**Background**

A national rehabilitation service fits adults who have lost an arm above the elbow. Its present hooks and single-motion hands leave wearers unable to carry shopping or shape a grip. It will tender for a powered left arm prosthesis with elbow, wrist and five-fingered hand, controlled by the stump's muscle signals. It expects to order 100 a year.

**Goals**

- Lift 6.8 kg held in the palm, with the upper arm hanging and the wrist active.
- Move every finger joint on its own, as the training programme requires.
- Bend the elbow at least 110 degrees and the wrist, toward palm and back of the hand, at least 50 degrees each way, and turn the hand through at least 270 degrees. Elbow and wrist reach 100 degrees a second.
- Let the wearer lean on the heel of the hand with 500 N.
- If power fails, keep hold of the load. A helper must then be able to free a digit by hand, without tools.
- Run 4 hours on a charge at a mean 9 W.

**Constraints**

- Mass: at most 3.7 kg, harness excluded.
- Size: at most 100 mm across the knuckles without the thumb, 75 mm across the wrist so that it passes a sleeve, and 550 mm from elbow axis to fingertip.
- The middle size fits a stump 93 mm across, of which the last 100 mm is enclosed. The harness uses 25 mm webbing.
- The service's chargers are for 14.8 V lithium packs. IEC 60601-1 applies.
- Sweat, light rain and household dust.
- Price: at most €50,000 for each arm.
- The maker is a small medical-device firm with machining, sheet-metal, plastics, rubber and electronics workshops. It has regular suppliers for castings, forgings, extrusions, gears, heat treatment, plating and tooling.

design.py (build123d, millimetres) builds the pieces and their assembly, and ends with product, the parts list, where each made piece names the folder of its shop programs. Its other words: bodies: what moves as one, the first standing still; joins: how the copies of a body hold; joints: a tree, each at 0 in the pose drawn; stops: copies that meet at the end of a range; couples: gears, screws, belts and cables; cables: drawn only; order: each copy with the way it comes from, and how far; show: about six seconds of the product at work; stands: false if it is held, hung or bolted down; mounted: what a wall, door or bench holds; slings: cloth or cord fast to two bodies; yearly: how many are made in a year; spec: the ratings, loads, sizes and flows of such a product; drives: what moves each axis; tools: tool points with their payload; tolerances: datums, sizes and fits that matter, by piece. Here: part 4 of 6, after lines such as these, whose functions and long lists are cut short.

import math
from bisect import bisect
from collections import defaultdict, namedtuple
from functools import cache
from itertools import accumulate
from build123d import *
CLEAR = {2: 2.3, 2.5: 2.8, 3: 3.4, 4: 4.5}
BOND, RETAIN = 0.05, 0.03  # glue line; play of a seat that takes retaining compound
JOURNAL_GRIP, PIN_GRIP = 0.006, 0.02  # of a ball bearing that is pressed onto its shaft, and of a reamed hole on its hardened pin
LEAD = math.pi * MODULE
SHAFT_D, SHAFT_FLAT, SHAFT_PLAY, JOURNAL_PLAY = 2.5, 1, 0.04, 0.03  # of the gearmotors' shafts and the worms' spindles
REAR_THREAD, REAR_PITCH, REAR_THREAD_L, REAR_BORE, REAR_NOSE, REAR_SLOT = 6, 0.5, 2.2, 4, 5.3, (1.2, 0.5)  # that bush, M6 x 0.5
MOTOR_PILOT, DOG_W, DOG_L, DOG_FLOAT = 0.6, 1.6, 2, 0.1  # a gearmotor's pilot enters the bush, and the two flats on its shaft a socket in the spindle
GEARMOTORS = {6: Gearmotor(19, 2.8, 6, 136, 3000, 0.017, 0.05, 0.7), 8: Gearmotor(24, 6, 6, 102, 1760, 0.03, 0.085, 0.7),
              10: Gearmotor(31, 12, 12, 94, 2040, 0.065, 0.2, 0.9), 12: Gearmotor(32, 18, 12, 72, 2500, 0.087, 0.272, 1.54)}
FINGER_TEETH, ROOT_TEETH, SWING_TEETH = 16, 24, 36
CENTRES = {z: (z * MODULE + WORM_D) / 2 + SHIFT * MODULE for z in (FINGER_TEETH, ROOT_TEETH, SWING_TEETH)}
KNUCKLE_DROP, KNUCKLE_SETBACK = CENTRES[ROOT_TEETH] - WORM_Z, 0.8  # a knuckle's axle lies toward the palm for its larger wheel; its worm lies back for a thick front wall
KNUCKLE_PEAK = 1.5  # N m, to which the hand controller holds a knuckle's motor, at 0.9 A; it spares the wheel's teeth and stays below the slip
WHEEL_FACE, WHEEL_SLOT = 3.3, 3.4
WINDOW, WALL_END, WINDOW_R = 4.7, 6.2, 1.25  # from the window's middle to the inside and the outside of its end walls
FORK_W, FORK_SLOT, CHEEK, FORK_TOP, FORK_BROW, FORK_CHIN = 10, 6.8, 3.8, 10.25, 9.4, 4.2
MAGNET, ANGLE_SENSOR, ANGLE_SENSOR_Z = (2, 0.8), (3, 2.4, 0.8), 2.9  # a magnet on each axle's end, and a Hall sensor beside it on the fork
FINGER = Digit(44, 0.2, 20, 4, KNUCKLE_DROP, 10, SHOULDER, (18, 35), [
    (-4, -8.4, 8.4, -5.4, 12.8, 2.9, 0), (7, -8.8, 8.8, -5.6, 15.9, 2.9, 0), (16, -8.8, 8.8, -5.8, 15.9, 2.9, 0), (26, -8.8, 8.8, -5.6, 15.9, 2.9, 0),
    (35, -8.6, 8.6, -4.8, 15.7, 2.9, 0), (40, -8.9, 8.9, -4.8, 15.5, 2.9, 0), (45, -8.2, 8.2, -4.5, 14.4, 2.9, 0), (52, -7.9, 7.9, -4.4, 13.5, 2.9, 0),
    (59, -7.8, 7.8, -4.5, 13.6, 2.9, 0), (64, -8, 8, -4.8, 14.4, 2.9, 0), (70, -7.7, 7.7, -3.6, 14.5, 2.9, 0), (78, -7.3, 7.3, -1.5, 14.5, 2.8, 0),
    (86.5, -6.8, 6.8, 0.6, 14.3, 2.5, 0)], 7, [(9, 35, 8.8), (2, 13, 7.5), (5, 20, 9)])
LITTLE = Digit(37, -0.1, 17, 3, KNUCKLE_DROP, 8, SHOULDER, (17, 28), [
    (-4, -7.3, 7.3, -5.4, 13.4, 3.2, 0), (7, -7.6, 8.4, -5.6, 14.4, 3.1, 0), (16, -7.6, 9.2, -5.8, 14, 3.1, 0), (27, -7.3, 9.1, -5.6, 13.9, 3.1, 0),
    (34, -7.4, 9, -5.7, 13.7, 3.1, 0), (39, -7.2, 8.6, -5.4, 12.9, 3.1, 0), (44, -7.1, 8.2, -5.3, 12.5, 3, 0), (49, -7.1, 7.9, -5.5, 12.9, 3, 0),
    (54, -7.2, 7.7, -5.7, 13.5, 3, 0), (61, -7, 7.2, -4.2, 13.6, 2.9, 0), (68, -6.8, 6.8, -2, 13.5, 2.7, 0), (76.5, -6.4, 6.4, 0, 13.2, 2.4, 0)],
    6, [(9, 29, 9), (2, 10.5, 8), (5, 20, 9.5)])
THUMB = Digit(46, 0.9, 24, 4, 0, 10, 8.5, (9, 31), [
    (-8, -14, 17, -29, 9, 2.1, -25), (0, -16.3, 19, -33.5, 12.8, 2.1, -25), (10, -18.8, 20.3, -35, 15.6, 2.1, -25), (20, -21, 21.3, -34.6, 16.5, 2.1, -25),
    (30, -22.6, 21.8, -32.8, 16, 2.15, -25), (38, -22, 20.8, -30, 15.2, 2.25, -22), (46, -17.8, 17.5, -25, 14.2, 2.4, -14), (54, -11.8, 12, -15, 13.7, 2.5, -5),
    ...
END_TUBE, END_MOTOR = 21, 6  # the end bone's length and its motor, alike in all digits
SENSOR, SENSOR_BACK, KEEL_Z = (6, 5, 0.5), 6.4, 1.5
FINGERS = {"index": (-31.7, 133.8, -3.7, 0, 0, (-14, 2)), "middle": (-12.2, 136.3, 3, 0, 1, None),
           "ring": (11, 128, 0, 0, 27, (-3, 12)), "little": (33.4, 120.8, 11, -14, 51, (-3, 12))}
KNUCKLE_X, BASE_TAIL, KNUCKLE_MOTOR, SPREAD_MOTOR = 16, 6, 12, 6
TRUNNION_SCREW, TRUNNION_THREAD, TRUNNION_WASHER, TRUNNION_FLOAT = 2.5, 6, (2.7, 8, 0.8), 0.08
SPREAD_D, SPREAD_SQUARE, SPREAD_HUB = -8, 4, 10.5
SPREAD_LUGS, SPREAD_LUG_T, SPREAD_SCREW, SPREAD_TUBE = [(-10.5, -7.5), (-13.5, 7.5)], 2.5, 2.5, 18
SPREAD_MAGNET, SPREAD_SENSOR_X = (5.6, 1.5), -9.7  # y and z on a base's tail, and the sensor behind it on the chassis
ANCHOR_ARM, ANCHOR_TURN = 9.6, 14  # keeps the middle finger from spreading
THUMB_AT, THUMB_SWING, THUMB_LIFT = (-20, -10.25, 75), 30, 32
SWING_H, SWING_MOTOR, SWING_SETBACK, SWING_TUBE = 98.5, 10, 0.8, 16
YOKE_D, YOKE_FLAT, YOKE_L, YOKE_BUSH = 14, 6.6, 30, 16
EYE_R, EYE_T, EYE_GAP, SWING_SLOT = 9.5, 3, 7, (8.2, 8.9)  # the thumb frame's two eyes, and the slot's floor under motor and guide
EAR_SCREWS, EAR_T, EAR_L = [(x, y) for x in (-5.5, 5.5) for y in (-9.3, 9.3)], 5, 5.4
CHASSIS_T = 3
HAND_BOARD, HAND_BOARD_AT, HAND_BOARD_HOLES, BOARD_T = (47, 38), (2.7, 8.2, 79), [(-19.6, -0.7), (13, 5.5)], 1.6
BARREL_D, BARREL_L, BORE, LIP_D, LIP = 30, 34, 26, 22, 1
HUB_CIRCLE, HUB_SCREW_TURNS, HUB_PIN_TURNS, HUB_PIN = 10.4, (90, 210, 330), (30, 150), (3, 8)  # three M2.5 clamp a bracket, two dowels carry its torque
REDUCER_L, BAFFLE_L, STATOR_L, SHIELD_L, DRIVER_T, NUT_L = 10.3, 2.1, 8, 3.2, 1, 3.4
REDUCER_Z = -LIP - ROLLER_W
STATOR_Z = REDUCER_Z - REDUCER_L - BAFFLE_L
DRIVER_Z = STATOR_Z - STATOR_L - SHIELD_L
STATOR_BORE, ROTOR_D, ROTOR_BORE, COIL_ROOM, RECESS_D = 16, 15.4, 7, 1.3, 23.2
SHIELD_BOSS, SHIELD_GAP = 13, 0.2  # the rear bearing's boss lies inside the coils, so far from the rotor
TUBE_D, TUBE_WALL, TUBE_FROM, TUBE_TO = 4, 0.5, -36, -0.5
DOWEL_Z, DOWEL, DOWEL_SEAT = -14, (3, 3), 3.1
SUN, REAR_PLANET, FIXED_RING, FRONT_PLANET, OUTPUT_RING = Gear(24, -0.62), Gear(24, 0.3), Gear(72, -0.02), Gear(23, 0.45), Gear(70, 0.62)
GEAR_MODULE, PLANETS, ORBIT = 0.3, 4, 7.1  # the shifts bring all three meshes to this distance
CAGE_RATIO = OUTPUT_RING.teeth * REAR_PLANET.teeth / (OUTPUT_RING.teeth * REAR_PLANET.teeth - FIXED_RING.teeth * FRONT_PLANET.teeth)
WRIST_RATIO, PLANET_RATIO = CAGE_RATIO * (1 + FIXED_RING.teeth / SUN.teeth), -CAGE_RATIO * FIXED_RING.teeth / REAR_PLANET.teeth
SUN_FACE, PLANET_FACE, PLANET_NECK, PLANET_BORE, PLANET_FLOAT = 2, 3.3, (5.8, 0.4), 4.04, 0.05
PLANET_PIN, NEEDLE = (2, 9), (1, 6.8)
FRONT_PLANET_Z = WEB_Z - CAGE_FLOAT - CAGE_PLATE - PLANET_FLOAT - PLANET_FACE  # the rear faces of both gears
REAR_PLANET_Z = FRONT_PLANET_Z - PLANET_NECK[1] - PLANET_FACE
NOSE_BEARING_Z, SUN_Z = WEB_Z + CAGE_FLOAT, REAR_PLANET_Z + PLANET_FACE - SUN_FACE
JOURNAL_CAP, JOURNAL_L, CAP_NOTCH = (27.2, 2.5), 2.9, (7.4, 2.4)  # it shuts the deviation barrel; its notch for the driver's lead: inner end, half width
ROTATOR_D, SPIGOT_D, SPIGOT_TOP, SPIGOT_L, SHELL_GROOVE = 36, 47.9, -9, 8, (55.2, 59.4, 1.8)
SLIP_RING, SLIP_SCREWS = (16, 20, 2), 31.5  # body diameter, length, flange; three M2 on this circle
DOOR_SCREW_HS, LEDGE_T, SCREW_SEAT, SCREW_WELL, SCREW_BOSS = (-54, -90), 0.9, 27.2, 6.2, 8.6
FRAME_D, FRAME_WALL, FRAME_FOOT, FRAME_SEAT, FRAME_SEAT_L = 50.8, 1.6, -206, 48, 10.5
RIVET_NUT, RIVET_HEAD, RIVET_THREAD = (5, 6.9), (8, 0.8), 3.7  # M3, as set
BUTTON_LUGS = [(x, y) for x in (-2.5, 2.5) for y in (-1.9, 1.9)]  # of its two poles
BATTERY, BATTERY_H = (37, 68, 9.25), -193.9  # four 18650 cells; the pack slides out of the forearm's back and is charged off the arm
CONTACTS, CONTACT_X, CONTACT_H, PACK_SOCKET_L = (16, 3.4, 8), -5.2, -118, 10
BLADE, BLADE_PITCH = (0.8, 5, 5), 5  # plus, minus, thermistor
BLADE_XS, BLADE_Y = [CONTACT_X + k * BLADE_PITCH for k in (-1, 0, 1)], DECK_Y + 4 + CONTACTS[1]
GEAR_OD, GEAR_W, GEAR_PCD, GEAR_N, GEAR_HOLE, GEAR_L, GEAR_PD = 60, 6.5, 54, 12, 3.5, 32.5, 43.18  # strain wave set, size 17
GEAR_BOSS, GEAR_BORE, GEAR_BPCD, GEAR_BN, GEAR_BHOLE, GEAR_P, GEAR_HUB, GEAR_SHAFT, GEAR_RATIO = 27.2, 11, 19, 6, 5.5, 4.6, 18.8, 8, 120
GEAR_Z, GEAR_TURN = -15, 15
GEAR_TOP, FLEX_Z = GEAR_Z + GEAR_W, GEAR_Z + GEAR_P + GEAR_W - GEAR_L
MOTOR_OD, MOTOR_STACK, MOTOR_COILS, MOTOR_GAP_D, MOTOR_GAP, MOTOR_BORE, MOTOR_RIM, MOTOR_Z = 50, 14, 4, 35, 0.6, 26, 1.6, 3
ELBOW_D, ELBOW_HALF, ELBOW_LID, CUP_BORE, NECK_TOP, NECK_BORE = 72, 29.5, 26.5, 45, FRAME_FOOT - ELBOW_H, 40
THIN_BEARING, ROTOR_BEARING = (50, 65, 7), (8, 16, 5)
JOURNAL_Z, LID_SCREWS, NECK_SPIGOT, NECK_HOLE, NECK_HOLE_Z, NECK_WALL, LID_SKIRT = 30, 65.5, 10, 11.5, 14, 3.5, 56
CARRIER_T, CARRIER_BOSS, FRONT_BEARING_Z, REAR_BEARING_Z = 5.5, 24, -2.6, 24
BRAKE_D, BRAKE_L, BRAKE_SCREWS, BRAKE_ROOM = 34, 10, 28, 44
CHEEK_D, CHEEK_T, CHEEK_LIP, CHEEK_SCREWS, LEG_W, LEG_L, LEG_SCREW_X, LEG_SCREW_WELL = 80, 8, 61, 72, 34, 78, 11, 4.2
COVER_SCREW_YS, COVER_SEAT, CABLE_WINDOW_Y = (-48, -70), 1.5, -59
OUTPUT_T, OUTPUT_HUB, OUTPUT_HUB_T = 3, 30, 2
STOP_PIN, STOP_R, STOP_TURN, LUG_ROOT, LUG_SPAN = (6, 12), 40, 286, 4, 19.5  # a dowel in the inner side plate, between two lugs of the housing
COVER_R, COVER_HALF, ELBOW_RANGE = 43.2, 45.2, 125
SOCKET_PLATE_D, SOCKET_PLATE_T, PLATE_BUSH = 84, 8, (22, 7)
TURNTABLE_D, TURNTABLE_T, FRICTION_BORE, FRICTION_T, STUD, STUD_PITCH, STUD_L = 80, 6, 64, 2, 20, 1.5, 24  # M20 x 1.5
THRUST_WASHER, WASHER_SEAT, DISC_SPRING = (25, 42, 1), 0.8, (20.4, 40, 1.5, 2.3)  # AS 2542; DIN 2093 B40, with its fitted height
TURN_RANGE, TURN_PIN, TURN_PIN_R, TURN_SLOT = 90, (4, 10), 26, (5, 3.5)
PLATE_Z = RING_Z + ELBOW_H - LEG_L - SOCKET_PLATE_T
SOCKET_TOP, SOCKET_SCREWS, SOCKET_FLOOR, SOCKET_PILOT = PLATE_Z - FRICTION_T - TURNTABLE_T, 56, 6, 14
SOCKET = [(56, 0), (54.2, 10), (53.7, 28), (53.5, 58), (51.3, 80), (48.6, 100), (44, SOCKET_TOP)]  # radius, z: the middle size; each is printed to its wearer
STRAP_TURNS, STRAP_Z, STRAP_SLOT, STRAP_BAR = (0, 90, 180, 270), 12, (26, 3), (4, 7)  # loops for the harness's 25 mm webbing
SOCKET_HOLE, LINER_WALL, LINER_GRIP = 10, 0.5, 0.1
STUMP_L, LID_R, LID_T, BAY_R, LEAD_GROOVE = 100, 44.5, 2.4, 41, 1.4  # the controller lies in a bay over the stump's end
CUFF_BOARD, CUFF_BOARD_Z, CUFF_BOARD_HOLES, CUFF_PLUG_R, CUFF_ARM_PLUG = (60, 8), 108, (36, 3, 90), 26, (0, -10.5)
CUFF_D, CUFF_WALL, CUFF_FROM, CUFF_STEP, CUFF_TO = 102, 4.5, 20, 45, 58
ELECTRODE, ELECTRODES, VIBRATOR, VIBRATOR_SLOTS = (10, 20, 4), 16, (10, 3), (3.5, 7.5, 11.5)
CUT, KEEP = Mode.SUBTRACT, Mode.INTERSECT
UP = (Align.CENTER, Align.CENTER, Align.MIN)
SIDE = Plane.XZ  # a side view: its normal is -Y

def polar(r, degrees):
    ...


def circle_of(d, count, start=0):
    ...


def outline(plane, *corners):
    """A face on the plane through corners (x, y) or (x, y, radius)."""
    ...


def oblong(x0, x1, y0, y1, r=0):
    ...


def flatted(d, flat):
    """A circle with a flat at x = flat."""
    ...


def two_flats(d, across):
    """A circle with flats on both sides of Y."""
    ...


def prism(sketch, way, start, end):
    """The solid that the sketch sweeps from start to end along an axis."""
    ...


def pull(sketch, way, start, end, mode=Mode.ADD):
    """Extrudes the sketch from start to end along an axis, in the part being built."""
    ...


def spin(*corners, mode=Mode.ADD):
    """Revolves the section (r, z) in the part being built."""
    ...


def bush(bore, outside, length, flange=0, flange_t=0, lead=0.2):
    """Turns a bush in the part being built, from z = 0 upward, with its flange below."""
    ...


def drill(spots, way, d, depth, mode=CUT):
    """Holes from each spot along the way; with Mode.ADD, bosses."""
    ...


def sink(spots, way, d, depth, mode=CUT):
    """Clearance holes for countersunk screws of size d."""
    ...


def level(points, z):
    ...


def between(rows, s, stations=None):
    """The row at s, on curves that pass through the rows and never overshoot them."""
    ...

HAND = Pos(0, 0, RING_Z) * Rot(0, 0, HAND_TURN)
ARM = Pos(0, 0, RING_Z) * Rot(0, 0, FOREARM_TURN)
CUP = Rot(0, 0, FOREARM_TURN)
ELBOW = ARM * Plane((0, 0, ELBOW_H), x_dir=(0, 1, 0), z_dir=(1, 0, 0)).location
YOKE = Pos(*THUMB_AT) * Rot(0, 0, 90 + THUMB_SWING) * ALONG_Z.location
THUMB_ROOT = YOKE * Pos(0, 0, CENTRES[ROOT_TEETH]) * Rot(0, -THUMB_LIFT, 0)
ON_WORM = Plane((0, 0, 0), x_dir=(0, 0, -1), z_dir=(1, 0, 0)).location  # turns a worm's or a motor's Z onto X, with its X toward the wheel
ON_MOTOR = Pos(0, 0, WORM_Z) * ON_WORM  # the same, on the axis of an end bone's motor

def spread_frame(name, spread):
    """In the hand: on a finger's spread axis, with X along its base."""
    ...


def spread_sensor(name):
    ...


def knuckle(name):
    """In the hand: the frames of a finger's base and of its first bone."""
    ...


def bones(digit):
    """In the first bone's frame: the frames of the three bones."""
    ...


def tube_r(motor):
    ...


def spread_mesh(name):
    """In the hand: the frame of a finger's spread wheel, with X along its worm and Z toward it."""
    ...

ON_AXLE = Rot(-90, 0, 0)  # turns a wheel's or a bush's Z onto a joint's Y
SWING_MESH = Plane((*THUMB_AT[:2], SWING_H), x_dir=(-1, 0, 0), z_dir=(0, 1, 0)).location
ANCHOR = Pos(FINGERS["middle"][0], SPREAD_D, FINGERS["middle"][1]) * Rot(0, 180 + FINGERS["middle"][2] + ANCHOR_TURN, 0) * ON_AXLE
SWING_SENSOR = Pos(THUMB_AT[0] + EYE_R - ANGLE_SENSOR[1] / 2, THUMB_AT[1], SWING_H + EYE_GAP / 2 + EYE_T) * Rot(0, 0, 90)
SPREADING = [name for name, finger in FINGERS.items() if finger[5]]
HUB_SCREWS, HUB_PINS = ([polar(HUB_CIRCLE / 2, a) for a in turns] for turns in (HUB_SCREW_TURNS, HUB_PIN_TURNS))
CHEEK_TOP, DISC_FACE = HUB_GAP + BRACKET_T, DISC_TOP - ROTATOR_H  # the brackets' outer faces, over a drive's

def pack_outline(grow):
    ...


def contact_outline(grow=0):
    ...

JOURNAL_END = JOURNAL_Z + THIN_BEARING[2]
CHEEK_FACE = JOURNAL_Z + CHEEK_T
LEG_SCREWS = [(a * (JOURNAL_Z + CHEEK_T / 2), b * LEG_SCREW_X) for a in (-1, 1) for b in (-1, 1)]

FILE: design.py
def make_socket_plate():
    """The side plates stand on it, and it turns on the turntable's stud."""
    r, top, bore, seat = SOCKET_PLATE_D / 2, PLATE_Z + SOCKET_PLATE_T, PLATE_BUSH[0] / 2, THRUST_WASHER[1] / 2 + 0.1
    (width, depth), end = TURN_SLOT, TURN_RANGE - math.degrees((TURN_SLOT[0] - TURN_PIN[0]) / 2 / TURN_PIN_R)
    with BuildPart() as plate:
        spin((bore + 0.3, PLATE_Z), (r, PLATE_Z), (r, top), (seat, top), (seat, top - WASHER_SEAT), (bore, top - WASHER_SEAT), (bore, PLATE_Z + 0.3))
        drill(level(LEG_SCREWS, PLATE_Z), (0, 0, 1), CLEAR[4], SOCKET_PLATE_T)
        drill(level(LEG_SCREWS, PLATE_Z), (0, 0, 1), 7.5, LEG_SCREW_WELL)
        with BuildSketch(Plane.XY.offset(PLATE_Z)):
            SlotArc(Edge.make_circle(TURN_PIN_R, start_angle=-end, end_angle=end), width)
        extrude(amount=depth, mode=CUT)
    return plate.part


def make_turntable():
    """The nut on its hollow stud sets the friction, some 11 N m, with which the forearm stays turned in or out."""
    r, face, spigot, pilot, bore = TURNTABLE_D / 2, SOCKET_TOP + TURNTABLE_T, FRICTION_BORE / 2 - 0.1, SOCKET_PILOT / 2, SOCKET_HOLE / 2
    top = face + STUD_L
    with BuildPart() as table:
        spin((bore, SOCKET_TOP - 2), (pilot - 0.5, SOCKET_TOP - 2), (pilot, SOCKET_TOP - 1.5), (pilot, SOCKET_TOP), (r - 0.3, SOCKET_TOP), (r, SOCKET_TOP + 0.3), (r, face), (spigot, face),
             (spigot, face + 1), (STUD / 2, face + 1, 0.4), (STUD / 2, top - 1), (STUD / 2 - 1, top), (bore, top))
        drill(level(circle_of(SOCKET_SCREWS, 4, 45), SOCKET_TOP), (0, 0, 1), 4, TURNTABLE_T + 1)
        drill([(TURN_PIN_R, 0, SOCKET_TOP)], (0, 0, 1), TURN_PIN[0], TURNTABLE_T + 1)
    return table.part


def make_friction_ring():
    with BuildPart() as ring:
        spin(*oblong(FRICTION_BORE / 2, TURNTABLE_D / 2, 0, FRICTION_T))
    return ring.part


def make_socket_grommet():
    with BuildPart() as liner:
        bush(SOCKET_HOLE - 2 * LINER_WALL, SOCKET_HOLE + LINER_GRIP, SOCKET_PLATE_T, SOCKET_HOLE + 2, 1)
    return liner.part


CUFF_SEAT = CUFF_D / 2 - CUFF_WALL + ELECTRODE[2] - 1.5  # radius of the slots' floors
CUFF_PITCH = 360 / ELECTRODES
CUFF_BOARD_PLACE = Rot(0, 0, 1.5 * CUFF_PITCH) * Plane((0, 0, CUFF_BOARD_Z), x_dir=(1, 0, 0), z_dir=(0, 0, -1)).location  # a plug faces each four electrodes
CUFF_POSTS = [(CUFF_BOARD_PLACE * Pos(x, y)).position for x, y in circle_of(*CUFF_BOARD_HOLES)]
CUFF_STOP = CUFF_D / 2 - LEAD_GROOVE  # the socket's radius above the cuff


def make_socket():
    seat, floor, ledge = CUFF_D / 2 + BOND, SOCKET_TOP - SOCKET_FLOOR, STUMP_L + LID_T
    (width, gap), (t, high), wall = STRAP_SLOT, STRAP_BAR, between(SOCKET, STRAP_Z, [z for _, z in SOCKET])[0]
    with BuildPart() as loop:
        pull(outline(Plane.XY, *oblong(wall - 8, wall + gap + t, -width / 2 - t, width / 2 + t, t)), Axis.Z, STRAP_Z, STRAP_Z + high)
        pull(outline(Plane.XY, *oblong(0, wall + gap, -width / 2, width / 2, 1)), Axis.Z, STRAP_Z, STRAP_Z + high, CUT)
        drill([(0, 0, STRAP_Z)], (0, 0, 1), CUFF_D + 2, high)
    with BuildPart() as groove:  # a lead is bedded in it with silicone
        pull(outline(SIDE, (BAY_R - 1, CUFF_TO), (CUFF_STOP + LEAD_GROOVE, CUFF_TO), (LID_R + LEAD_GROOVE, STUMP_L), (LID_R + LEAD_GROOVE, ledge + 2, 2.5), (BAY_R - 1, ledge + 2)), Axis.Y, -LEAD_GROOVE / 2, LEAD_GROOVE / 2)
    with BuildPart() as socket:
        with BuildSketch(Plane.XZ):
            with BuildLine():
                Spline(*SOCKET)
                FilletPolyline(SOCKET[-1], (SOCKET_PILOT / 2 + 0.2, SOCKET_TOP), (SOCKET_PILOT / 2 + 0.2, floor), (BAY_R, floor), (BAY_R, ledge), (LID_R, ledge), (LID_R, STUMP_L), (CUFF_STOP, CUFF_TO),
                               (seat, CUFF_TO), (seat, 12), (SOCKET[0][0] - 2.4, 0), SOCKET[0], radius=[0, 0, 2, 0, 0, 0, 0, 0, 20, 1.2])
            make_face()
        revolve(axis=Axis.Z)
        add([loop.part.moved(Rot(0, 0, a)) for a in STRAP_TURNS])
        add([groove.part.moved(Rot(0, 0, k * CUFF_PITCH)) for k in (*range(ELECTRODES), *VIBRATOR_SLOTS)], mode=CUT)
        sink(level(circle_of(SOCKET_SCREWS, 4, 45), floor), (0, 0, 1), 4, SOCKET_FLOOR)
        drill(CUFF_POSTS, (0, 0, 1), 6, floor - CUFF_BOARD_Z, Mode.ADD)
        drill(CUFF_POSTS, (0, 0, 1), 1.7, 7)
    return socket.part


def make_socket_lid():
    """It parts the stump from the controller, and is bedded in silicone against sweat; its three screws hold the controller too."""
    seats = [(p.X, p.Y, CUFF_BOARD_Z - BOARD_T) for p in CUFF_POSTS]
    with BuildPart() as lid:
        spin((0, STUMP_L), (LID_R - 0.2, STUMP_L), (LID_R - 0.2, STUMP_L + LID_T, 1), (0, STUMP_L + LID_T))
        drill(seats, (0, 0, -1), 7, CUFF_BOARD_Z - BOARD_T - STUMP_L, Mode.ADD)
        drill(seats, (0, 0, -1), CLEAR[2] + 0.2, 10)
        drill([(x, y, z - COVER_SEAT) for x, y, z in seats], (0, 0, -1), 4.6, 10)
    return lid.part


def make_cuff_controller():
    with BuildPart() as board:
        with BuildSketch():
            Circle(CUFF_BOARD[0] / 2)
            Circle(CUFF_BOARD[1] / 2, mode=CUT)
            with Locations(*circle_of(*CUFF_BOARD_HOLES)):
                Circle(1.2, mode=CUT)
        extrude(amount=BOARD_T)
    return board.part


def make_cuff():
    with BuildPart() as cuff:
        spin((CUFF_D / 2, CUFF_FROM), (CUFF_D / 2, CUFF_TO), (CUFF_SEAT - 0.4, CUFF_TO), (CUFF_SEAT - 0.4, CUFF_STEP), (CUFF_D / 2 - CUFF_WALL, CUFF_STEP), (CUFF_D / 2 - CUFF_WALL, CUFF_FROM + 3), (CUFF_D / 2 - 1.5, CUFF_FROM))
        with BuildSketch(Plane.XY.offset(CUFF_TO)):
            with PolarLocations(CUFF_SEAT - 3, ELECTRODES):
                Rectangle(6, ELECTRODE[0] + 0.1)
        extrude(amount=CUFF_STEP - ELECTRODE[1] - CUFF_TO, mode=CUT)
        for k in VIBRATOR_SLOTS:
            pull(Rot(0, 0, k * CUFF_PITCH) * outline(Plane.XY, *oblong(CUFF_SEAT - 3, CUFF_SEAT, -VIBRATOR[0] / 2 - 0.5, VIBRATOR[0] / 2 + 0.5)), Axis.Z, CUFF_STEP, CUFF_TO, CUT)
    return cuff.part


# ---------------------------------------------------------------- bought parts

HEADS = {"ISO4762": {2: (3.8, 2), 2.5: (4.5, 2.5), 3: (5.5, 3), 4: (7, 4), 5: (8.5, 5)}, "ISO7380": {2.5: (4.7, 1.4), 3: (5.7, 1.65)}, "TAPPING": {2.2: (4.2, 1.83)}}
KEYS = {2: 1.5, 2.5: 2, 3: 2.5, 4: 3, 5: 4}


def screw(standard, d, length):
    r, tip = d / 2, 0.1 * d
    point = [(0, -length), (0.2, -length), (r, 0.8 * d - length)] if standard == "TAPPING" else [(0, -length), (r - tip, -length), (r, tip - length)]
    if standard == "ISO10642":
        head, top, key = [(r, -0.62 * d), (1.12 * d, 0)], 0, 0.65 * d
    elif standard == "ISO4026":
        head, top, key = [(r, 0)], 0, d / 2
    else:
        across, top = HEADS[standard][d]
        crown = [(across / 2, 0.9 * top), (across / 2 - 0.1 * top, top)] if standard == "ISO4762" else [(across / 2, 0.45 * top), (across / 3, top)]
        head, key = [(r, 0), (across / 2, 0), *crown], KEYS[d] if standard == "ISO4762" else 0.66 * d
    with BuildPart() as part:
        spin(*point, *head, (0, top))
        with BuildSketch(Plane.XY.offset(top)):
            RegularPolygon(key / 2, 6, major_radius=False)
        extrude(amount=-0.45 * d, mode=CUT)
    return part.part

def sleeve(bore, outside, length):
    with BuildPart() as part:
        spin(*oblong(bore / 2, outside / 2, 0, length))
    return part.part


def rivet_nut():
    """The head's underside is z = 0. It is drawn as long as it is when set, without the fold behind the wall"""
    (d, length), (head, t), neck = RIVET_NUT, RIVET_HEAD, 3.7
    with BuildPart() as nut:
        spin((1.5, -length), (d / 2 - 0.4, -length), (d / 2, 0.4 - length), (d / 2, 0), (head / 2, 0), (head / 2, t), (neck / 2, t), (neck / 2, RIVET_THREAD - length), (1.5, RIVET_THREAD - length))
    return nut.part


def dowel(d, length):
    with BuildPart() as part:
        Cylinder(d / 2, length, align=UP)
        chamfer(part.edges().filter_by(GeomType.CIRCLE), 0.1 * d)
    return part.part


def inner_ring(bore, outside, width, split=None):
    return sleeve(bore, split or bore + 0.3 * (outside - bore), width)


def outer_ring(bore, outside, width, split=None):
    return sleeve((split or bore + 0.3 * (outside - bore)) + 0.2, outside, width)


def gearmotor(d):
    """Its front face is z = 0; the gearhead is the front half, and two leads leave its tail."""
    r, length, bore, pilot = d / 2, GEARMOTORS[d].length, SHAFT_D / 2 + 0.02, (REAR_BORE - RETAIN) / 2
    with BuildPart() as case:
        spin((0, -length), (r - 0.3, -length), (r, 0.3 - length), (r, 0), (pilot, 0), (pilot, MOTOR_PILOT), (bore, MOTOR_PILOT), (bore, -1.45), (2.25, -1.45), (2.25, -3.05), (0, -3.05))
    return case.part


def gearmotor_shaft():
    """With the last planet carrier, by which the case holds it."""
    with BuildPart() as shaft:
        spin((0, -3), (2.2, -3), (2.2, -1.5), (SHAFT_D / 2, -1.5), (SHAFT_D / 2, MOTOR_PILOT), (0, MOTOR_PILOT))
        pull(two_flats(SHAFT_D, DOG_W), Axis.Z, MOTOR_PILOT, MOTOR_PILOT + DOG_L)
    return shaft.part


def axle_magnet():
    with BuildPart() as magnet:
        Cylinder(MAGNET[0] / 2, MAGNET[1], align=UP)
    return magnet.part


def angle_sensor():
    with BuildPart() as sensor:
        Box(*ANGLE_SENSOR, align=UP)
    return sensor.part


def touch_sensor():
    with BuildPart() as sensor:
        pull(outline(Plane.XY, *oblong(-SENSOR[0] / 2, SENSOR[0] / 2, -SENSOR[1] / 2, SENSOR[1] / 2, 1)), Axis.Z, -SENSOR[2], 0)
    return sensor.part


def planet_needles():
    """The nine loose needles in a planet, drawn as the sleeve that they sweep"""
    return sleeve(PLANET_PIN[0] + PIN_GRIP + JOURNAL_PLAY, PLANET_PIN[0] + PIN_GRIP + 2 * NEEDLE[0], NEEDLE[1])


def wrist_stator():
    with BuildPart() as stator:
        spin(*oblong(STATOR_BORE / 2, BORE / 2 - 0.02, -STATOR_L, 0))
        spin(*oblong(STATOR_BORE / 2 + 0.3, RECESS_D / 2 - 0.4, -STATOR_L - COIL_ROOM + 0.2, COIL_ROOM - 0.2, 0.8))
    return stator.part


def slip_ring_case():
    """Its flange lies under z = 0."""
    d, length, flange = SLIP_RING
    with BuildPart() as case:
        spin((4, 0), (ROTATOR_D / 2, 0), (ROTATOR_D / 2, -flange), (d / 2, -flange), (d / 2, -length), (0, -length), (0, 3 - length), (4, 3 - length))
        drill(level(circle_of(SLIP_SCREWS, 3, 30), 0), (0, 0, -1), CLEAR[2], flange)
        pull(outline(Plane.XY, *oblong(d / 2 + 0.3, ROTATOR_D, -CAP_NOTCH[1], CAP_NOTCH[1], 1.7)), Axis.Z, -flange, 0, CUT)  # for the driver's lead
    return case.part


def slip_ring_rotor():
    with BuildPart() as rotor:
        spin((0, 3.05 - SLIP_RING[1]), (3.95, 3.05 - SLIP_RING[1]), (3.95, -0.2), (TUBE_D / 2 + 0.02, -0.2), (TUBE_D / 2 + 0.02, -3), (0, -3))
    return rotor.part


def blades():
    width, reach, high = BLADE
    return [prism(outline(SIDE, *oblong(x - width / 2, x + width / 2, CONTACT_H - high / 2, CONTACT_H + high / 2)), Axis.Y, BLADE_Y - 1, BLADE_Y + reach) for x in BLADE_XS]


def battery():
    """Four cells in a sleeve, with their protection board on top; z is h."""
    with BuildPart() as pack:
        pull(pack_outline(0), Axis.Z, BATTERY_H, BATTERY_H + BATTERY[1])
    return pack.part


def battery_socket():
    with BuildPart() as socket:
        pull(contact_outline(), Axis.Y, BLADE_Y, BLADE_Y + PACK_SOCKET_L)
        add(blades(), mode=CUT)
    return socket.part


def battery_contacts():
    with BuildPart() as block:
        pull(contact_outline(), Axis.Y, BLADE_Y - CONTACTS[1], BLADE_Y)
        add(blades())
    return block.part


def thumb_screw():
    """DIN 464, M3 x 10; its knurl isn't drawn"""
    with BuildPart() as part:
        spin((0, -10), (1.2, -10), (1.5, -9.7), (1.5, 0), (3, 0), (3, 5, 0.5), (6, 5, 0.3), (6, 7.5, 0.3), (0, 7.5))
    return part.part


def disc_spring():
    """As the nut holds it, at 1300 N; unloaded it is 2.65 high."""
    bore, outside, t, height = DISC_SPRING
    with BuildPart() as spring:
        spin((outside / 2, 0), (outside / 2, t), (bore / 2, height), (bore / 2, height - t))
    return spring.part


def circular_spline():
    with BuildPart() as ring:
        Cylinder(GEAR_OD / 2 - 0.005, GEAR_W, align=UP)
        chamfer(ring.edges().filter_by(GeomType.CIRCLE), 0.01 * GEAR_OD)
        Hole(0.501 * GEAR_PD)  # the fine teeth are drawn as smooth faces
        with PolarLocations(GEAR_PCD / 2, GEAR_N):
            Hole(GEAR_HOLE / 2)
    return ring.part


FLEX_WALL = 0.012 * GEAR_PD


def flexspline():
    r, t, low, b = 0.4965 * GEAR_PD, FLEX_WALL, FLEX_Z - GEAR_Z, GEAR_BOSS / 2
    with BuildPart() as cup:
        spin((GEAR_BORE / 2, low), (b, low), (b, low + t / 2), (r - 4 * t, low + t / 2), (r - t / 2, low + 4 * t), (r - t / 2, -t), (r, 0), (r, GEAR_W), (r - 1.5 * t, GEAR_W),
             (r - 1.5 * t, low + 4.5 * t), (r - 4.5 * t, low + 1.5 * t), (b, low + 1.5 * t), (b, low + 7 * t), (GEAR_BORE / 2, low + 7 * t))
        with PolarLocations(GEAR_BPCD / 2, GEAR_BN):
            Hole(GEAR_BHOLE / 2)
    return cup.part


def wave_generator():
    """The ellipse of its thin bearing, a few tenths, isn't drawn"""
    r, top = 0.475 * GEAR_PD, GEAR_W - 0.3
    with BuildPart() as plug:
        spin((GEAR_SHAFT / 2, 0), (r, 0), (r, top), (r - 1.5, top), (r - 1.5, top - 1), (r - 4, top - 1), (r - 4, top), (GEAR_HUB / 2, top), (GEAR_HUB / 2, GEAR_W + GEAR_P), (GEAR_SHAFT / 2, GEAR_W + GEAR_P))
        for way in ((1, 0, 0), (0, -1, 0)):
            drill([(0, 0, GEAR_W + GEAR_P / 2)], way, 3, GEAR_HUB)
    return plug.part


def elbow_stator():
    """Stack, end windings and the board of the Hall sensors."""
    with BuildPart() as stator:
        spin(*oblong(MOTOR_GAP_D / 2, MOTOR_OD / 2, 0, MOTOR_STACK))
        spin(*oblong(MOTOR_GAP_D / 2 + 1.3, MOTOR_OD / 2 - MOTOR_RIM, -MOTOR_COILS, MOTOR_STACK + MOTOR_COILS, 1.2))
        revolve(outline(Plane.XZ, *oblong(MOTOR_GAP_D / 2 + 0.4, MOTOR_OD / 2 - 2, MOTOR_STACK + MOTOR_COILS, MOTOR_STACK + MOTOR_COILS + 1.2)), Axis.Z, -180)
    return stator.part


def brake_body():
    with BuildPart() as body:
        spin((7.1, 0), (BRAKE_D / 2, 0), (BRAKE_D / 2, BRAKE_L - 0.5), (BRAKE_D / 2 - 0.5, BRAKE_L), (7.1, BRAKE_L))
        drill(level(circle_of(BRAKE_SCREWS, 3, 30), 0), (0, 0, 1), CLEAR[2.5], BRAKE_L)
        drill(level(circle_of(BRAKE_SCREWS, 3, 30), 3.5), (0, 0, 1), 4.8, BRAKE_L)
    return body.part


def brake_hub():
    with BuildPart() as hub:
        drill([(0, 0, 0.5)], (0, 0, 1), 14, 6, Mode.ADD)
        pull(flatted(GEAR_SHAFT + 0.02, GEAR_SHAFT / 2 - 0.49), Axis.Z, 0, BRAKE_L, CUT)
    return hub.part


def encoder_head():
    """It reaches over the side plate's lip to read the ring on the journal's end."""
    with BuildPart() as head:
        pull(outline(Plane.XY, *oblong(THIN_BEARING[0] / 2 + 0.5, CHEEK_SCREWS / 2 - 2, -7, 7, 1)), Axis.Z, 0, 2.6)
    return head.part


def electrode():
    """An amplifier in a flat case, with three steel contacts on its face."""
    width, length, t = ELECTRODE
    with BuildPart() as case:
        pull(outline(Plane.XY, *oblong(-length / 2, length / 2, -width / 2, width / 2, 1.5)), Axis.Z, 0, t - 0.6)
        for x in (-6.5, 0, 6.5):
            pull(outline(Plane.XY, *oblong(x - 1.5, x + 1.5, -3.5, 3.5)), Axis.Z, 0, t)
    return case.part


def vibrator():
    with BuildPart() as coin:
        Cylinder(VIBRATOR[0] / 2, VIBRATOR[1], align=UP)
    return coin.part


def power_button():
    """The head's underside is z = 0."""
    with BuildPart() as body:
        spin((0, -18), (5, -18), (5, -12), (6, -12), (6, 0), (7, 0), (7, 0.7), (6.2, 1.5), (4.6, 1.5), (4.6, 1.2), (4.5, 1.2), (4.5, 1.8), (0, 1.8))
        for x, y in BUTTON_LUGS:
            pull(outline(Plane.XY, *oblong(x - 0.25, x + 0.25, y - 0.9, y + 0.9)), Axis.Z, -23, -18)
    return body.part


def panel_nut(thread, flats, t):
    with BuildPart() as nut:
        with BuildSketch():
            RegularPolygon(flats / 2, 6, major_radius=False)
            Circle(thread / 2, mode=CUT)
        extrude(amount=t)
    return nut.part


# ---------------------------------------------------------------- layout: where each copy sits, what it moves with, and when it goes in

places, bodies = defaultdict(list), defaultdict(list, {"socket": []})
joins, joints, stops, couples, drives, slings, order, cables, skins = ([] for _ in range(9))
tails, roots = {}, {}  # where each gearmotor's leads come out; the body and frame of each digit's root
FLIP = Rot(180, 0, 0)


def put(name, body, place, join=None, to=None):
    places[name].append(place)
    copy = f"{name}-{len(places[name])}"
    bodies[body].append(copy)
    if join:
        joins.append([copy, to, join])
    return copy


def point(frame, *at):
    return [round(v, 3) for v in (frame * Pos(*at)).position]


def way(frame, *along):
    return [round(v, 5) for v in (frame * Pos(*along)).position - frame.position]


def step(copies, frame=None, *moves):
    """A step of the order; the moves lead from the copies' place outward, in this frame."""
    entry = {"put": [copies] if isinstance(copies, str) else list(copies)}
    if len(moves) == 1:
        entry.update({"from": way(frame, *Vector(moves[0]).normalized()), "travel": round(Vector(moves[0]).length, 1)})
    elif moves:
        entry["path"] = [way(frame, *move) for move in moves]
    return entry


def group(name, steps):
    order.append({"group": name, "steps": steps})
    return "@" + name


def screws(name, body, frame, spots, z=0, travel=20):
    """Screws that go in along the frame's -Z."""
    return step([put(name, body, frame * Pos(x, y, z)) for x, y in spots], frame, (0, 0, travel))


def hinge(name, on, moves, frame, axis, span=None, **more):
    joints.append({"name": name, "type": "hinge", "on": on, "moves": moves, "at": point(frame, 0, 0, 0), "axis": way(frame, *axis), **({"range": list(span)} if span else {}), **more})


def facing(at, along):
    return Plane(at, z_dir=along).location


WORM_EFFICIENCY = 0.4  # the lead of 5.4 degrees locks itself


def worm_drive(joint, body, housing, mesh, teeth, angle, motor, wheel, setback=0, opening=(0, 0, 15)):
    """Guide, worm, spindle, rear bush and gearmotor in their housing. The mesh has the wheel's axis on Y, X along the worm and Z toward it; angle is the wheel's.
    The worm sits on the spindle's flat, between its collar and the guide. The gearmotor is bonded in its bore as the bush centres it."""
    frame, data = mesh * Pos(-setback, 0, CENTRES[teeth]), GEARMOTORS[motor]
    turned = frame * ON_WORM * Rot(0, 0, -angle * teeth - 360 * setback / LEAD)
    guide = put("Worm guide", body, frame * ON_WORM * Pos(0, 0, WINDOW), "glue", housing)
    worm, spindle = (put(name, f"{joint} worm", turned) for name in ("Worm", "Worm spindle"))
    rear = put("Worm bush", body, frame * ON_WORM, "glue", housing)
    case = put(f"Gearmotor {motor}", body, frame * ON_WORM * Pos(0, 0, -WALL_END), "glue", housing)
    shaft = put(f"Gearmotor {motor} shaft", f"{joint} worm", turned * Pos(0, 0, -WALL_END))
    tails[joint] = frame * Pos(-WALL_END - data.length, 0, 0)
    hinge(f"{joint} worm", body, f"{joint} worm", frame, (1, 0, 0))
    couples.append({"follows": f"{joint} worm", "drive": joint, "ratio": -teeth, "between": [worm, wheel]})
    rated, peak = (round(torque * teeth * WORM_EFFICIENCY, 3) for torque in (data.rated, data.peak))
    drives.append({"joint": joint, "by": [case, shaft], "rated": rated, "peak": min(peak, KNUCKLE_PEAK) if motor == KNUCKLE_MOTOR else peak, "speed": round(data.speed / teeth)})
    return [step(guide, frame, (-3, 0, 0), opening), step(worm, frame, opening), *(step(copies, frame, (-data.length - 25, 0, 0)) for copies in (spindle, rear, [case, shaft]))]


def pin_joint(fork_body, fork, tongue_body, tongue, wheel, frame, cheek):
    """The square axle, pressed through tongue and wheel, a bush in each cheek, and the angle sensor. The tongue has the frame; the cheek's has Z toward the sensor."""
    axle = put("Axle", tongue_body, frame * ON_AXLE, "press", tongue)
    joins.append([wheel, axle, "press"])
    sides = [frame * Rot(side * 90, 0, 0) for side in (-1, 1)]
    bushes = [step(put("Axle bush", fork_body, side * Pos(0, 0, FORK_W / 2) * FLIP, "glue", fork), side, (0, 0, 6)) for side in sides]
    sensing = [put("Axle magnet", tongue_body, sides[1] * Pos(0, 0, FORK_W / 2), "glue", axle),
               put("Angle sensor", fork_body, cheek * Rot(90, 0, 0) * Pos(0, ANGLE_SENSOR_Z, FORK_W / 2), "glue", fork)]
    return [step(axle, frame, (0, 15, 0)), *bushes, *(step(copy, frame, (0, -6, 0)) for copy in sensing)]


def knuckle_wheel(name, frame):
    """A root's wheel on its slip hub: the group and both copies."""
    wheel = put("Knuckle wheel", f"{name} bone 1", frame * ON_AXLE)
    hub = put("Slip hub", f"{name} bone 1", frame * ON_AXLE * Pos(0, 0, -WHEEL_FACE / 2), "press", wheel)
    return group(f"{name} knuckle wheel", [step(wheel), step(hub, frame, (0, -8, 0))]), wheel, hub


def digit_chain(name, digit, kind, frame, root_body, root, root_cheek, root_hub, root_joint, spans):
    """The three bones of a digit with their two outer joints, pinned to its root; returns the steps."""
    one, two, three = (frame * place for place in bones(digit))
    body, fork, tongue = [f"{name} bone {k}" for k in (1, 2, 3)], one * Pos(digit.first, 0, digit.rise), two * Pos(digit.second, 0, 0)
    first, second, third = put(f"{kind} bone 1", body[0], one), put(f"{kind} bone 2", body[1], two), put("Finger bone 3", body[2], three)
    wheels = [put("Finger wheel", body[1], place * ON_AXLE) for place in (two, tongue)]
    middle, end = f"{name} middle joint", f"{name} end joint"
    lifted = {"after": {root_joint: -THUMB_LIFT}} if digit is THUMB else {}  # else the thumb's tip comes down on the palm first
    hinge(middle, body[0], body[1], two, (0, 1, 0), (-digit.bends[0], spans[0] - digit.bends[0]), **lifted)
    hinge(end, body[1], body[2], three, (0, 1, 0), (-digit.bends[1], spans[1] - digit.bends[1]))
    inner = group(body[0], [step(first), *worm_drive(middle, body[0], first, fork, FINGER_TEETH, digit.bends[0], digit.motor, wheels[0])])
    sensor, cap = put("Touch sensor", body[2], three * Pos(END_TUBE - SENSOR_BACK, 0, KEEL_Z), "glue", third), put("Tip cap", body[2], three * ON_MOTOR, "glue", third)
    outer = group(body[2], [step(third), *worm_drive(end, body[2], third, three * Rot(0, 0, 180), FINGER_TEETH, digit.bends[1], END_MOTOR, wheels[1]), step(cap, three, (15, 0, 0)), step(sensor, three, (0, 0, -8))])
    steps = [step(inner, one, (25, 0, 0)), *pin_joint(root_body, root, body[0], first, root_hub, one * Pos(0, 0, -digit.drop), root_cheek),
             step(wheels[0], one, (0, 0, -15)), step(second, two, (25, 0, 0)), *pin_joint(body[0], first, body[1], second, wheels[0], two, fork),
             step(wheels[1], two, (15, 0, 0)), step(outer, three, (0, 0, 20)), *pin_joint(body[2], third, body[1], second, wheels[1], tongue, three)]
    skins.append((name, digit, kind, frame, body, (first, second, third)))
    roots[name] = root_body, root_cheek
    return steps


def trunnion_screw(body, mesh):
    """Washer and screw that hold a wheel's hub or the anchor on a trunnion's square."""
    face = mesh * ON_AXLE * Pos(0, 0, -WHEEL_FACE / 2) * FLIP
    return [step(put("Large washer M2.5", body, face), face, (0, 0, 8)), screws("Button screw M2.5x6", body, face, [(0, 0)], TRUNNION_WASHER[2])]


def finger(name, chassis):
    u, h, spread, _, bend, span = FINGERS[name]
    digit, kind = (LITTLE, "Little") if name == "little" else (FINGER, "Finger")
    frame, first = (HAND * place for place in knuckle(name))
    body = f"{name} base" if span else "palm"
    base, axle = put(f"{kind} base", body, frame), frame * Pos(0, 0, -KNUCKLE_DROP)
    pair, wheel, hub = knuckle_wheel(name, axle * Rot(0, bend, 0))
    mesh = HAND * spread_mesh(name)
    if span:
        hinge(f"{name} spread", "palm", body, mesh, (0, 1, 0), (span[0] - spread, span[1] - spread))
    hinge(f"{name} knuckle", body, f"{name} bone 1", axle, (0, 1, 0), (-bend, 90 - bend))
    steps = [step(base), *worm_drive(f"{name} knuckle", body, base, axle, ROOT_TEETH, bend, KNUCKLE_MOTOR, wheel, KNUCKLE_SETBACK), step(pair, frame, (0, 0, -15))]
    if span:
        tail = HAND * spread_frame(name, spread) * Pos(-BASE_TAIL, *SPREAD_MAGNET) * Rot(0, -90, 0)
        steps.append(step(put("Axle magnet", body, tail, "glue", base), tail, (0, 0, 25)))
    whole = group(f"{name} finger", steps + digit_chain(name, digit, kind, first, body, base, axle, hub, f"{name} knuckle", (100, 75)))
    bush = put("Trunnion bush", "palm", HAND * Pos(u, -CHASSIS_T, h) * ON_AXLE, "press", chassis)
    sensors = [step(put("Angle sensor", "palm", HAND * spread_sensor(name), "glue", chassis), HAND, (0, 10, 0))] if span else []
    steps = [step(bush, HAND, (0, -10, 0)), *sensors, step(whole, HAND, (0, 12, 0), (0, 0, 60))]
    if not span:
        anchor = HAND * ANCHOR
        return steps + [step(put("Finger anchor", "palm", anchor, "press", base), HAND, (0, -15, 0)), *trunnion_screw("palm", mesh),
                        screws("Screw M2x5", "palm", anchor * Pos(ANCHOR_ARM, 0, -SPREAD_D - CHASSIS_T - SPREAD_LUG_T) * FLIP, [(0, 0)])]
    seat, trunnion = mesh * Pos(0, 0, CENTRES[ROOT_TEETH]), mesh * Rot(0, spread, 0) * ON_AXLE
    housing, hub = put("Spread housing", "palm", seat), put("Spread hub", body, trunnion, "press", base)
    wheel = put("Knuckle wheel", body, trunnion, "press", hub)
    pair = group(f"{name} spread wheel", [step(wheel), step(hub, HAND, (0, 8, 0))])
    drive = group(f"{name} spread drive", [step(housing), *worm_drive(f"{name} spread", "palm", housing, mesh, ROOT_TEETH, spread, SPREAD_MOTOR, wheel, opening=(0, -15, 0))])
    lugs = seat * Pos(0, tube_r(SPREAD_MOTOR) - SPREAD_LUG_T, 0) * Rot(90, 0, 0)
    return steps + [step(pair, HAND, (0, -15, 0)), *trunnion_screw(body, mesh), step(drive, mesh, (0, 0, 1.3), (0, -20, 0)), screws("Screw M2.5x5", "palm", lugs, SPREAD_LUGS)]


def thumb():
    mesh, frame, root = HAND * SWING_MESH, HAND * YOKE, HAND * THUMB_ROOT
    carrier, yoke = put("Thumb frame", "palm", mesh), put("Thumb yoke", "thumb yoke", frame)
    ring = put("Swing wheel", "thumb yoke", frame * Pos(SWING_H - THUMB_AT[2], 0, 0) * ON_WORM, "glue", yoke)
    pair, wheel, hub = knuckle_wheel("thumb", root)
    hinge("thumb swing", "palm", "thumb yoke", mesh, (0, 1, 0), (-THUMB_SWING, 90 - THUMB_SWING))
    hinge("thumb root", "thumb yoke", "thumb bone 1", root, (0, 1, 0), (THUMB_LIFT - 80, THUMB_LIFT - 20))
    axle = frame * Pos(0, 0, CENTRES[ROOT_TEETH])
    steps = [step(yoke), *worm_drive("thumb root", "thumb yoke", yoke, axle * Rot(0, 180, 0), ROOT_TEETH, -THUMB_LIFT, KNUCKLE_MOTOR, wheel), step(pair, frame, (0, 0, 15))]
    motor = drives[-1]["by"][0]
    whole = group("thumb", steps + digit_chain("thumb", THUMB, "Thumb", root, "thumb yoke", yoke, axle * Rot(0, 180, 0), hub, "thumb root", (70, 80)))
    eyes = [mesh * Rot(side * 90, 0, 0) for side in (-1, 1)]
    bushes = [step(put("Yoke bush", "palm", eye * Pos(0, 0, EYE_GAP / 2), "press", carrier), mesh, (0, side * (EYE_T + 0.1), 0), (0, 0, -25)) for side, eye in zip((-1, 1), eyes)]
    sensor = step(put("Angle sensor", "palm", HAND * SWING_SENSOR, "glue", carrier), HAND, (0, 0, 10))
    drive = group("thumb frame", [step(carrier), *bushes, *worm_drive("thumb swing", "palm", carrier, mesh, SWING_TEETH, THUMB_SWING, SWING_MOTOR, ring, SWING_SETBACK)])
    magnet = put("Swing magnet", "thumb yoke", frame * Pos(YOKE_L + 0.2, 0, 0) * ON_WORM, "glue", motor)
    return [step(drive, HAND, (0, 30, 0)), screws("Screw M2.5x8", "palm", mesh, EAR_SCREWS, EAR_T - THUMB_AT[1]), step(ring, HAND, (0, -25, 0)), step(whole, HAND, (0, 0, -42), (0, -40, 0)),
            step(magnet, HAND, (0, 0, 15)), sensor]


def planet_set(joint, body, frame, turn, sense, case, output):
    """The cage with its planets, for an output that stands at this turn in the frame; returns the group and a rear planet."""
    cage_body, place, length = f"{joint} cage", frame * Rot(0, 0, CAGE_RATIO * turn), 2 * PLANET_FACE + PLANET_NECK[1]
    cage = put("Planet cage", cage_body, place)
    hinge(cage_body, body, cage_body, frame, (0, 0, 1))
    steps, case_turns = [step(cage)], any(j["name"] == joint and j["moves"] == body for j in joints)
    for k in range(PLANETS):
        name, seat = f"{joint} planet {k + 1}", place * Rot(0, 0, k * 360 / PLANETS) * Pos(ORBIT, 0, REAR_PLANET_Z)
        timed = seat * Rot(0, 0, PLANET_RATIO * turn + 180 * k)  # every second planet goes in half a turn on
        rear = put("Rear planet", name, timed)
        front = put("Front planet", name, timed * Pos(0, 0, FRONT_PLANET_Z - REAR_PLANET_Z), "weld", rear)
        needles, pin = put("Planet needles", name, seat * Pos(0, 0, (length - NEEDLE[1]) / 2)), put("Planet pin", cage_body, seat * Pos(0, 0, (length - PLANET_PIN[1]) / 2), "press", cage)
        steps += [step(group(name, [step(rear), step(front, seat, (0, 0, 5)), step(needles, seat, (0, 0, 10))]), seat, (10, 0, 0)), step(pin, seat, (0, 0, 12))]
        hinge(name, cage_body, name, seat, (0, 0, 1))
        mesh = [rear, case] if case_turns else [front, output]
        couples.append({"follows": name, "drive": joint, "ratio": sense * PLANET_RATIO, "between": mesh, "planet": True})
    couples.append({"follows": cage_body, "drive": joint, "ratio": sense * CAGE_RATIO, "between": mesh, "planet": True})
    return group(cage_body, steps), rear

def wrist_drive(joint, body, housing, frame, output_body, output_frame, sense, tube_shift=0, nut="Drive nut"):
    """Stacks a drive into its barrel. The case's parts move with the body, the hub with the output's; sense is the way that the joint turns the hub about the frame's Z."""
    rotor_body, back, turn = f"{joint} rotor", (0, 0, -45), (frame.inverse() * output_frame).orientation.Z
    roller = [put("Crossed roller outer ring", body, frame * Pos(0, 0, REDUCER_Z)), put("Crossed roller inner ring", output_body, frame * Pos(0, 0, REDUCER_Z))]
    case, output = put("Wrist reducer case", body, frame, "glue", housing), put("Wrist reducer output", output_body, output_frame)
    pins = [put("Hardened dowel 3x8", output_body, output_frame * Pos(x, y, CHEEK_TOP - HUB_PIN[1]), "press", output) for x, y in HUB_PINS]
    nose = [put("Bearing MR106 outer ring", output_body, frame * Pos(0, 0, NOSE_BEARING_Z), "press", output), put("Bearing MR106 inner ring", rotor_body, frame * Pos(0, 0, NOSE_BEARING_Z))]
    planets, planet = planet_set(joint, body, frame, turn, sense, case, output)
    reducer = group(f"{joint} reducer", [step(output), step(pins, frame, (0, 0, 10)), *(step(copies, frame, (0, 0, -15)) for copies in (nose, planets, case))])
    steps = [step(roller, frame, back), step(reducer, frame, back)]
    for side in (-1, 1):
        pin = frame * facing((side * (BARREL_D / 2 - DOWEL[1]), 0, DOWEL_Z), (side, 0, 0))
        steps.append(step(put("Dowel 3x3", body, pin, "press", housing), pin, (0, 0, 12)))
    shaft, seat = put("Wrist shaft", rotor_body, frame * Rot(0, 0, WRIST_RATIO * turn + 180 / SUN.teeth)), frame * Pos(0, 0, STATOR_Z - STATOR_L) * FLIP
    baffle, shield = put("Grease baffle", body, frame * Pos(0, 0, STATOR_Z)), put("Bearing shield", body, seat)
    rings = [put("Bearing MR106 outer ring", body, seat * Pos(0, 0, SHIELD_GAP), "press", shield), put("Bearing MR106 inner ring", rotor_body, seat * Pos(0, 0, SHIELD_GAP), "press", shaft)]
    tail = group(f"{joint} shield", [step(shield), step(rings, seat, (0, 0, -8))])
    stator, rotor = put("Wrist stator", body, frame * Pos(0, 0, STATOR_Z), "glue", housing), put("Wrist rotor", rotor_body, frame * Pos(0, 0, STATOR_Z - STATOR_L), "glue", shaft)
    tube = put("Cable tube", output_body, frame * Pos(0, 0, tube_shift), "glue", output)
    steps += [step(baffle, frame, back), step(stator, frame, back), step(group(rotor_body, [step(shaft), step(rotor, frame, (0, 0, -20)), step(tail, frame, (0, 0, -10))]), frame, back),
              step(tube, frame, back), step(put("Wrist driver board", body, frame * Pos(0, 0, DRIVER_Z) * FLIP, "glue", shield), frame, back),
              step(put("Encoder magnet", output_body, frame * Pos(0, 0, DRIVER_Z - DRIVER_T - 1.7), "glue", tube), frame, back), step(put(nut, body, frame * Pos(0, 0, -BARREL_L)), frame, back),
              step(put("Hub spacer", output_body, frame * Pos(0, 0, -LIP)), frame, (0, 0, 10))]
    hinge(rotor_body, body, rotor_body, frame, (0, 0, 1))
    couples.append({"follows": rotor_body, "drive": f"{joint} cage", "ratio": WRIST_RATIO / CAGE_RATIO, "between": [shaft, planet], "planet": True})
    drives.append({"joint": joint, "by": [stator, rotor], "rated": 8, "peak": 13.6, "speed": 120})
    return steps, tube


def hub_screws(body, frame, top=CHEEK_TOP):
    return screws("Countersunk M2.5x8", body, frame, HUB_SCREWS, top)


def elbow():
    up, down = (0, 0, 80), (0, 0, -30)
    housing, gear = put("Elbow housing", "forearm", ELBOW), ELBOW * Pos(0, 0, GEAR_Z)
    liner = put("Neck grommet", "forearm", ELBOW * facing((0, ELBOW_D / 2 - 2, NECK_HOLE_Z), (0, -1, 0)), "press", housing)
    steps = [step(housing), step(liner, ELBOW, (0, 30, 0)), step(put("Circular spline", "forearm", gear), ELBOW, up)]
    lid, shaft, carrier = put("Motor lid", "forearm", ELBOW), put("Elbow shaft", "elbow rotor", ELBOW * Rot(0, 0, GEAR_TURN)), put("Bearing carrier", "forearm", ELBOW)
    cheeks = []
    for journal, seat in ((housing, ELBOW * Rot(0, 180, 0) * Pos(0, 0, JOURNAL_Z)), (lid, ELBOW * Pos(0, 0, JOURNAL_Z))):
        plate = put("Side plate", "upper arm", seat)
        rings = [put("Thin bearing outer ring", "upper arm", seat, "glue", plate), put("Thin bearing inner ring", "forearm", seat, "glue", journal)]
        whole = plate
        if journal == housing:
            pin = put("Dowel 6x12", "upper arm", seat * Pos(*polar(STOP_R, 180 - STOP_TURN), CHEEK_T - STOP_PIN[1]), "press", plate)
            whole = group("inner side plate", [step(plate), step(pin, seat, (0, 0, -15))])
        cheeks.append(([step(rings, seat, (0, 0, 20)), step(whole, seat, (0, 0, 20))], plate))
    disc = ELBOW * Pos(0, 0, -CHEEK_FACE - OUTPUT_T)
    output = put("Output disc", "upper arm", disc)
    flex, wave = put("Flexspline", "upper arm", gear), put("Wave generator", "elbow rotor", gear * Rot(0, 0, GEAR_TURN))
    steps += [*cheeks[0][0], step(output, ELBOW, down), screws("Countersunk M3x8", "upper arm", disc * FLIP, circle_of(CHEEK_SCREWS, 6)),
              step(flex, ELBOW, up), screws("Screw M5x10", "upper arm", ELBOW, circle_of(GEAR_BPCD, GEAR_BN), FLEX_Z + 7 * FLEX_WALL, 80)]
    rings = [[put("Bearing 688 outer ring", "forearm", ELBOW * Pos(0, 0, z), "press", seat), put("Bearing 688 inner ring", "elbow rotor", ELBOW * Pos(0, 0, z))]
             for z, seat in ((FRONT_BEARING_Z, carrier), (REAR_BEARING_Z, lid))]
    rotor, stator = put("Elbow rotor", "elbow rotor", ELBOW * Pos(0, 0, MOTOR_Z - 2), "glue", shaft), put("Elbow stator", "forearm", ELBOW * Pos(0, 0, MOTOR_Z), "glue", lid)
    grubs = [gear * Rot(0, 0, GEAR_TURN + a) * facing((r + 4, 0, GEAR_W + GEAR_P / 2), (1, 0, 0)) for a, r in ((0, GEAR_SHAFT / 2 - 0.503), (-90, GEAR_SHAFT / 2))]
    spindle = group("elbow rotor", [step(shaft), step(rotor, ELBOW, (0, 0, -45)), step(group("elbow carrier", [step(carrier), step(rings[0], ELBOW, (0, 0, 10))]), ELBOW, down),
                                    step(wave, ELBOW, down), *(screws("Set screw M3x4", "elbow rotor", grub, [(0, 0)], 0, 35) for grub in grubs)])
    steps += [step(spindle, ELBOW, up), screws("Screw M3x20", "forearm", ELBOW, circle_of(GEAR_PCD, GEAR_N), GEAR_TOP + CARRIER_T, 60),
              step(group("motor lid", [step(lid), step(rings[1], ELBOW, (0, 0, -35)), step(stator, ELBOW, (0, 0, -35))]), ELBOW, (0, 0, 50)),
              screws("Countersunk M2.5x8", "forearm", ELBOW, circle_of(LID_SCREWS, 6), ELBOW_HALF)]
    brake = ELBOW * Pos(0, 0, JOURNAL_Z)
    steps += [step([put("Brake", "forearm", brake), put("Brake hub", "elbow rotor", brake * Rot(0, 0, GEAR_TURN))], ELBOW, (0, 0, 20)), screws("Screw M2.5x8", "forearm", brake, circle_of(BRAKE_SCREWS, 3, 30), 3.5),
              step(put("Elbow guard", "forearm", ELBOW, "glue", housing), ELBOW, (0, 0, 70)), *cheeks[1][0], step(put("Elbow encoder ring", "forearm", ELBOW * Pos(0, 0, JOURNAL_END), "glue", lid), ELBOW, (0, 0, 10)),
              step(put("Elbow encoder head", "upper arm", ELBOW * Pos(0, 0, CHEEK_FACE) * Rot(0, 0, -30), "glue", cheeks[1][1]), ELBOW, (0, 0, 10))]
    hinge("elbow", "upper arm", "forearm", ELBOW, (0, 0, 1), (0, ELBOW_RANGE))
    hinge("elbow rotor", "forearm", "elbow rotor", ELBOW, (0, 0, 1))
    couples.append({"follows": "elbow rotor", "drive": "elbow", "ratio": GEAR_RATIO, "between": [wave, flex], "unit": True})
    drives.append({"joint": "elbow", "by": [stator, rotor], "rated": 31, "peak": 54, "speed": 120, "brake": True})
    return steps


def turntable():
    """The elbow is turned in and out by hand, against friction."""
    top = PLATE_Z + SOCKET_PLATE_T - WASHER_SEAT
    plate, table = put("Socket plate", "upper arm", CUP), put("Turntable", "socket", CUP)
    bearing = put("Plate bush", "upper arm", CUP * Pos(0, 0, PLATE_Z), "press", plate)
    pin = put("Dowel 4x10", "socket", CUP * Pos(TURN_PIN_R, 0, SOCKET_TOP + 1), "press", table)
    liner = put("Socket grommet", "socket", CUP * Pos(0, 0, SOCKET_TOP + TURNTABLE_T + STUD_L) * FLIP, "press", table)
    ring = put("Friction ring", "socket", CUP * Pos(0, 0, PLATE_Z - FRICTION_T))
    stack = [put("Thrust washer", "upper arm", CUP * Pos(0, 0, top)), put("Disc spring", "socket", CUP * Pos(0, 0, top + THRUST_WASHER[2])),
             put("Turntable nut", "socket", CUP * Pos(0, 0, top + THRUST_WASHER[2] + DISC_SPRING[3]))]
    hinge("humeral rotation", "socket", "upper arm", CUP, (0, 0, 1), (-TURN_RANGE, TURN_RANGE), holds_by=[ring, plate])
    stops.extend({"joint": "humeral rotation", "at": at, "between": [pin, plate]} for at in (-TURN_RANGE, TURN_RANGE))
    return [step(group("socket plate", [step(plate), step(bearing, CUP, (0, 0, -15))]), CUP, (0, 0, -20)), screws("Screw M4x12", "upper arm", CUP * Pos(0, 0, PLATE_Z + LEG_SCREW_WELL) * FLIP, LEG_SCREWS),
            step(group("turntable", [step(table), *(step(copy, CUP, (0, 0, 30)) for copy in (pin, ring, liner))]), CUP, (0, 0, -35)), *(step(copy, CUP, (0, 0, rise), (0, 60, 0)) for copy, rise in zip(stack, (17, 16, 14)))]


def socket():
    cup, board = put("Socket", "socket", CUP), CUP * CUFF_BOARD_PLACE
    cuff = put("Cuff", "socket", CUP, "glue", cup)
    steps = [step(cuff)]
    for name, slots, z in (("Electrode", range(ELECTRODES), CUFF_STEP - ELECTRODE[1] / 2), ("Vibrator", VIBRATOR_SLOTS, CUFF_STEP + VIBRATOR[0] / 2 + 0.5)):
        for k in slots:
            slot = CUP * Rot(0, 0, k * CUFF_PITCH) * Plane((CUFF_SEAT, 0, z), x_dir=(0, 0, 1), z_dir=(-1, 0, 0)).location
            steps.append(step(put(name, "socket", slot, "glue", cuff), slot, (0, 0, 8), (30, 0, 0)))
    return [step(cup, CUP, (0, 0, -20)), screws("Countersunk M4x12", "socket", CUP * Pos(0, 0, SOCKET_TOP - SOCKET_FLOOR) * FLIP, circle_of(SOCKET_SCREWS, 4, 45), 0, 120),
            step(group("cuff", steps), CUP, (0, 0, -70)), step(put("Cuff controller board", "socket", board), CUP, (0, 0, -120)), step(put("Socket lid", "socket", CUP), CUP, (0, 0, -120)),
            screws("Tapping screw 2.2x9.5", "socket", board, circle_of(*CUFF_BOARD_HOLES), BOARD_T + COVER_SEAT, 120)]


def radial(turn, h, r=FRAME_D / 2):
    """A frame on the forearm, with Z outward."""
    return ARM * facing((*polar(r, turn), h), (*polar(1, turn), 0))


def shell_screw(turn, h):
    return screws("Button screw M3x8", "forearm", radial(turn, h, SCREW_SEAT), [(0, 0)], 0, 15)
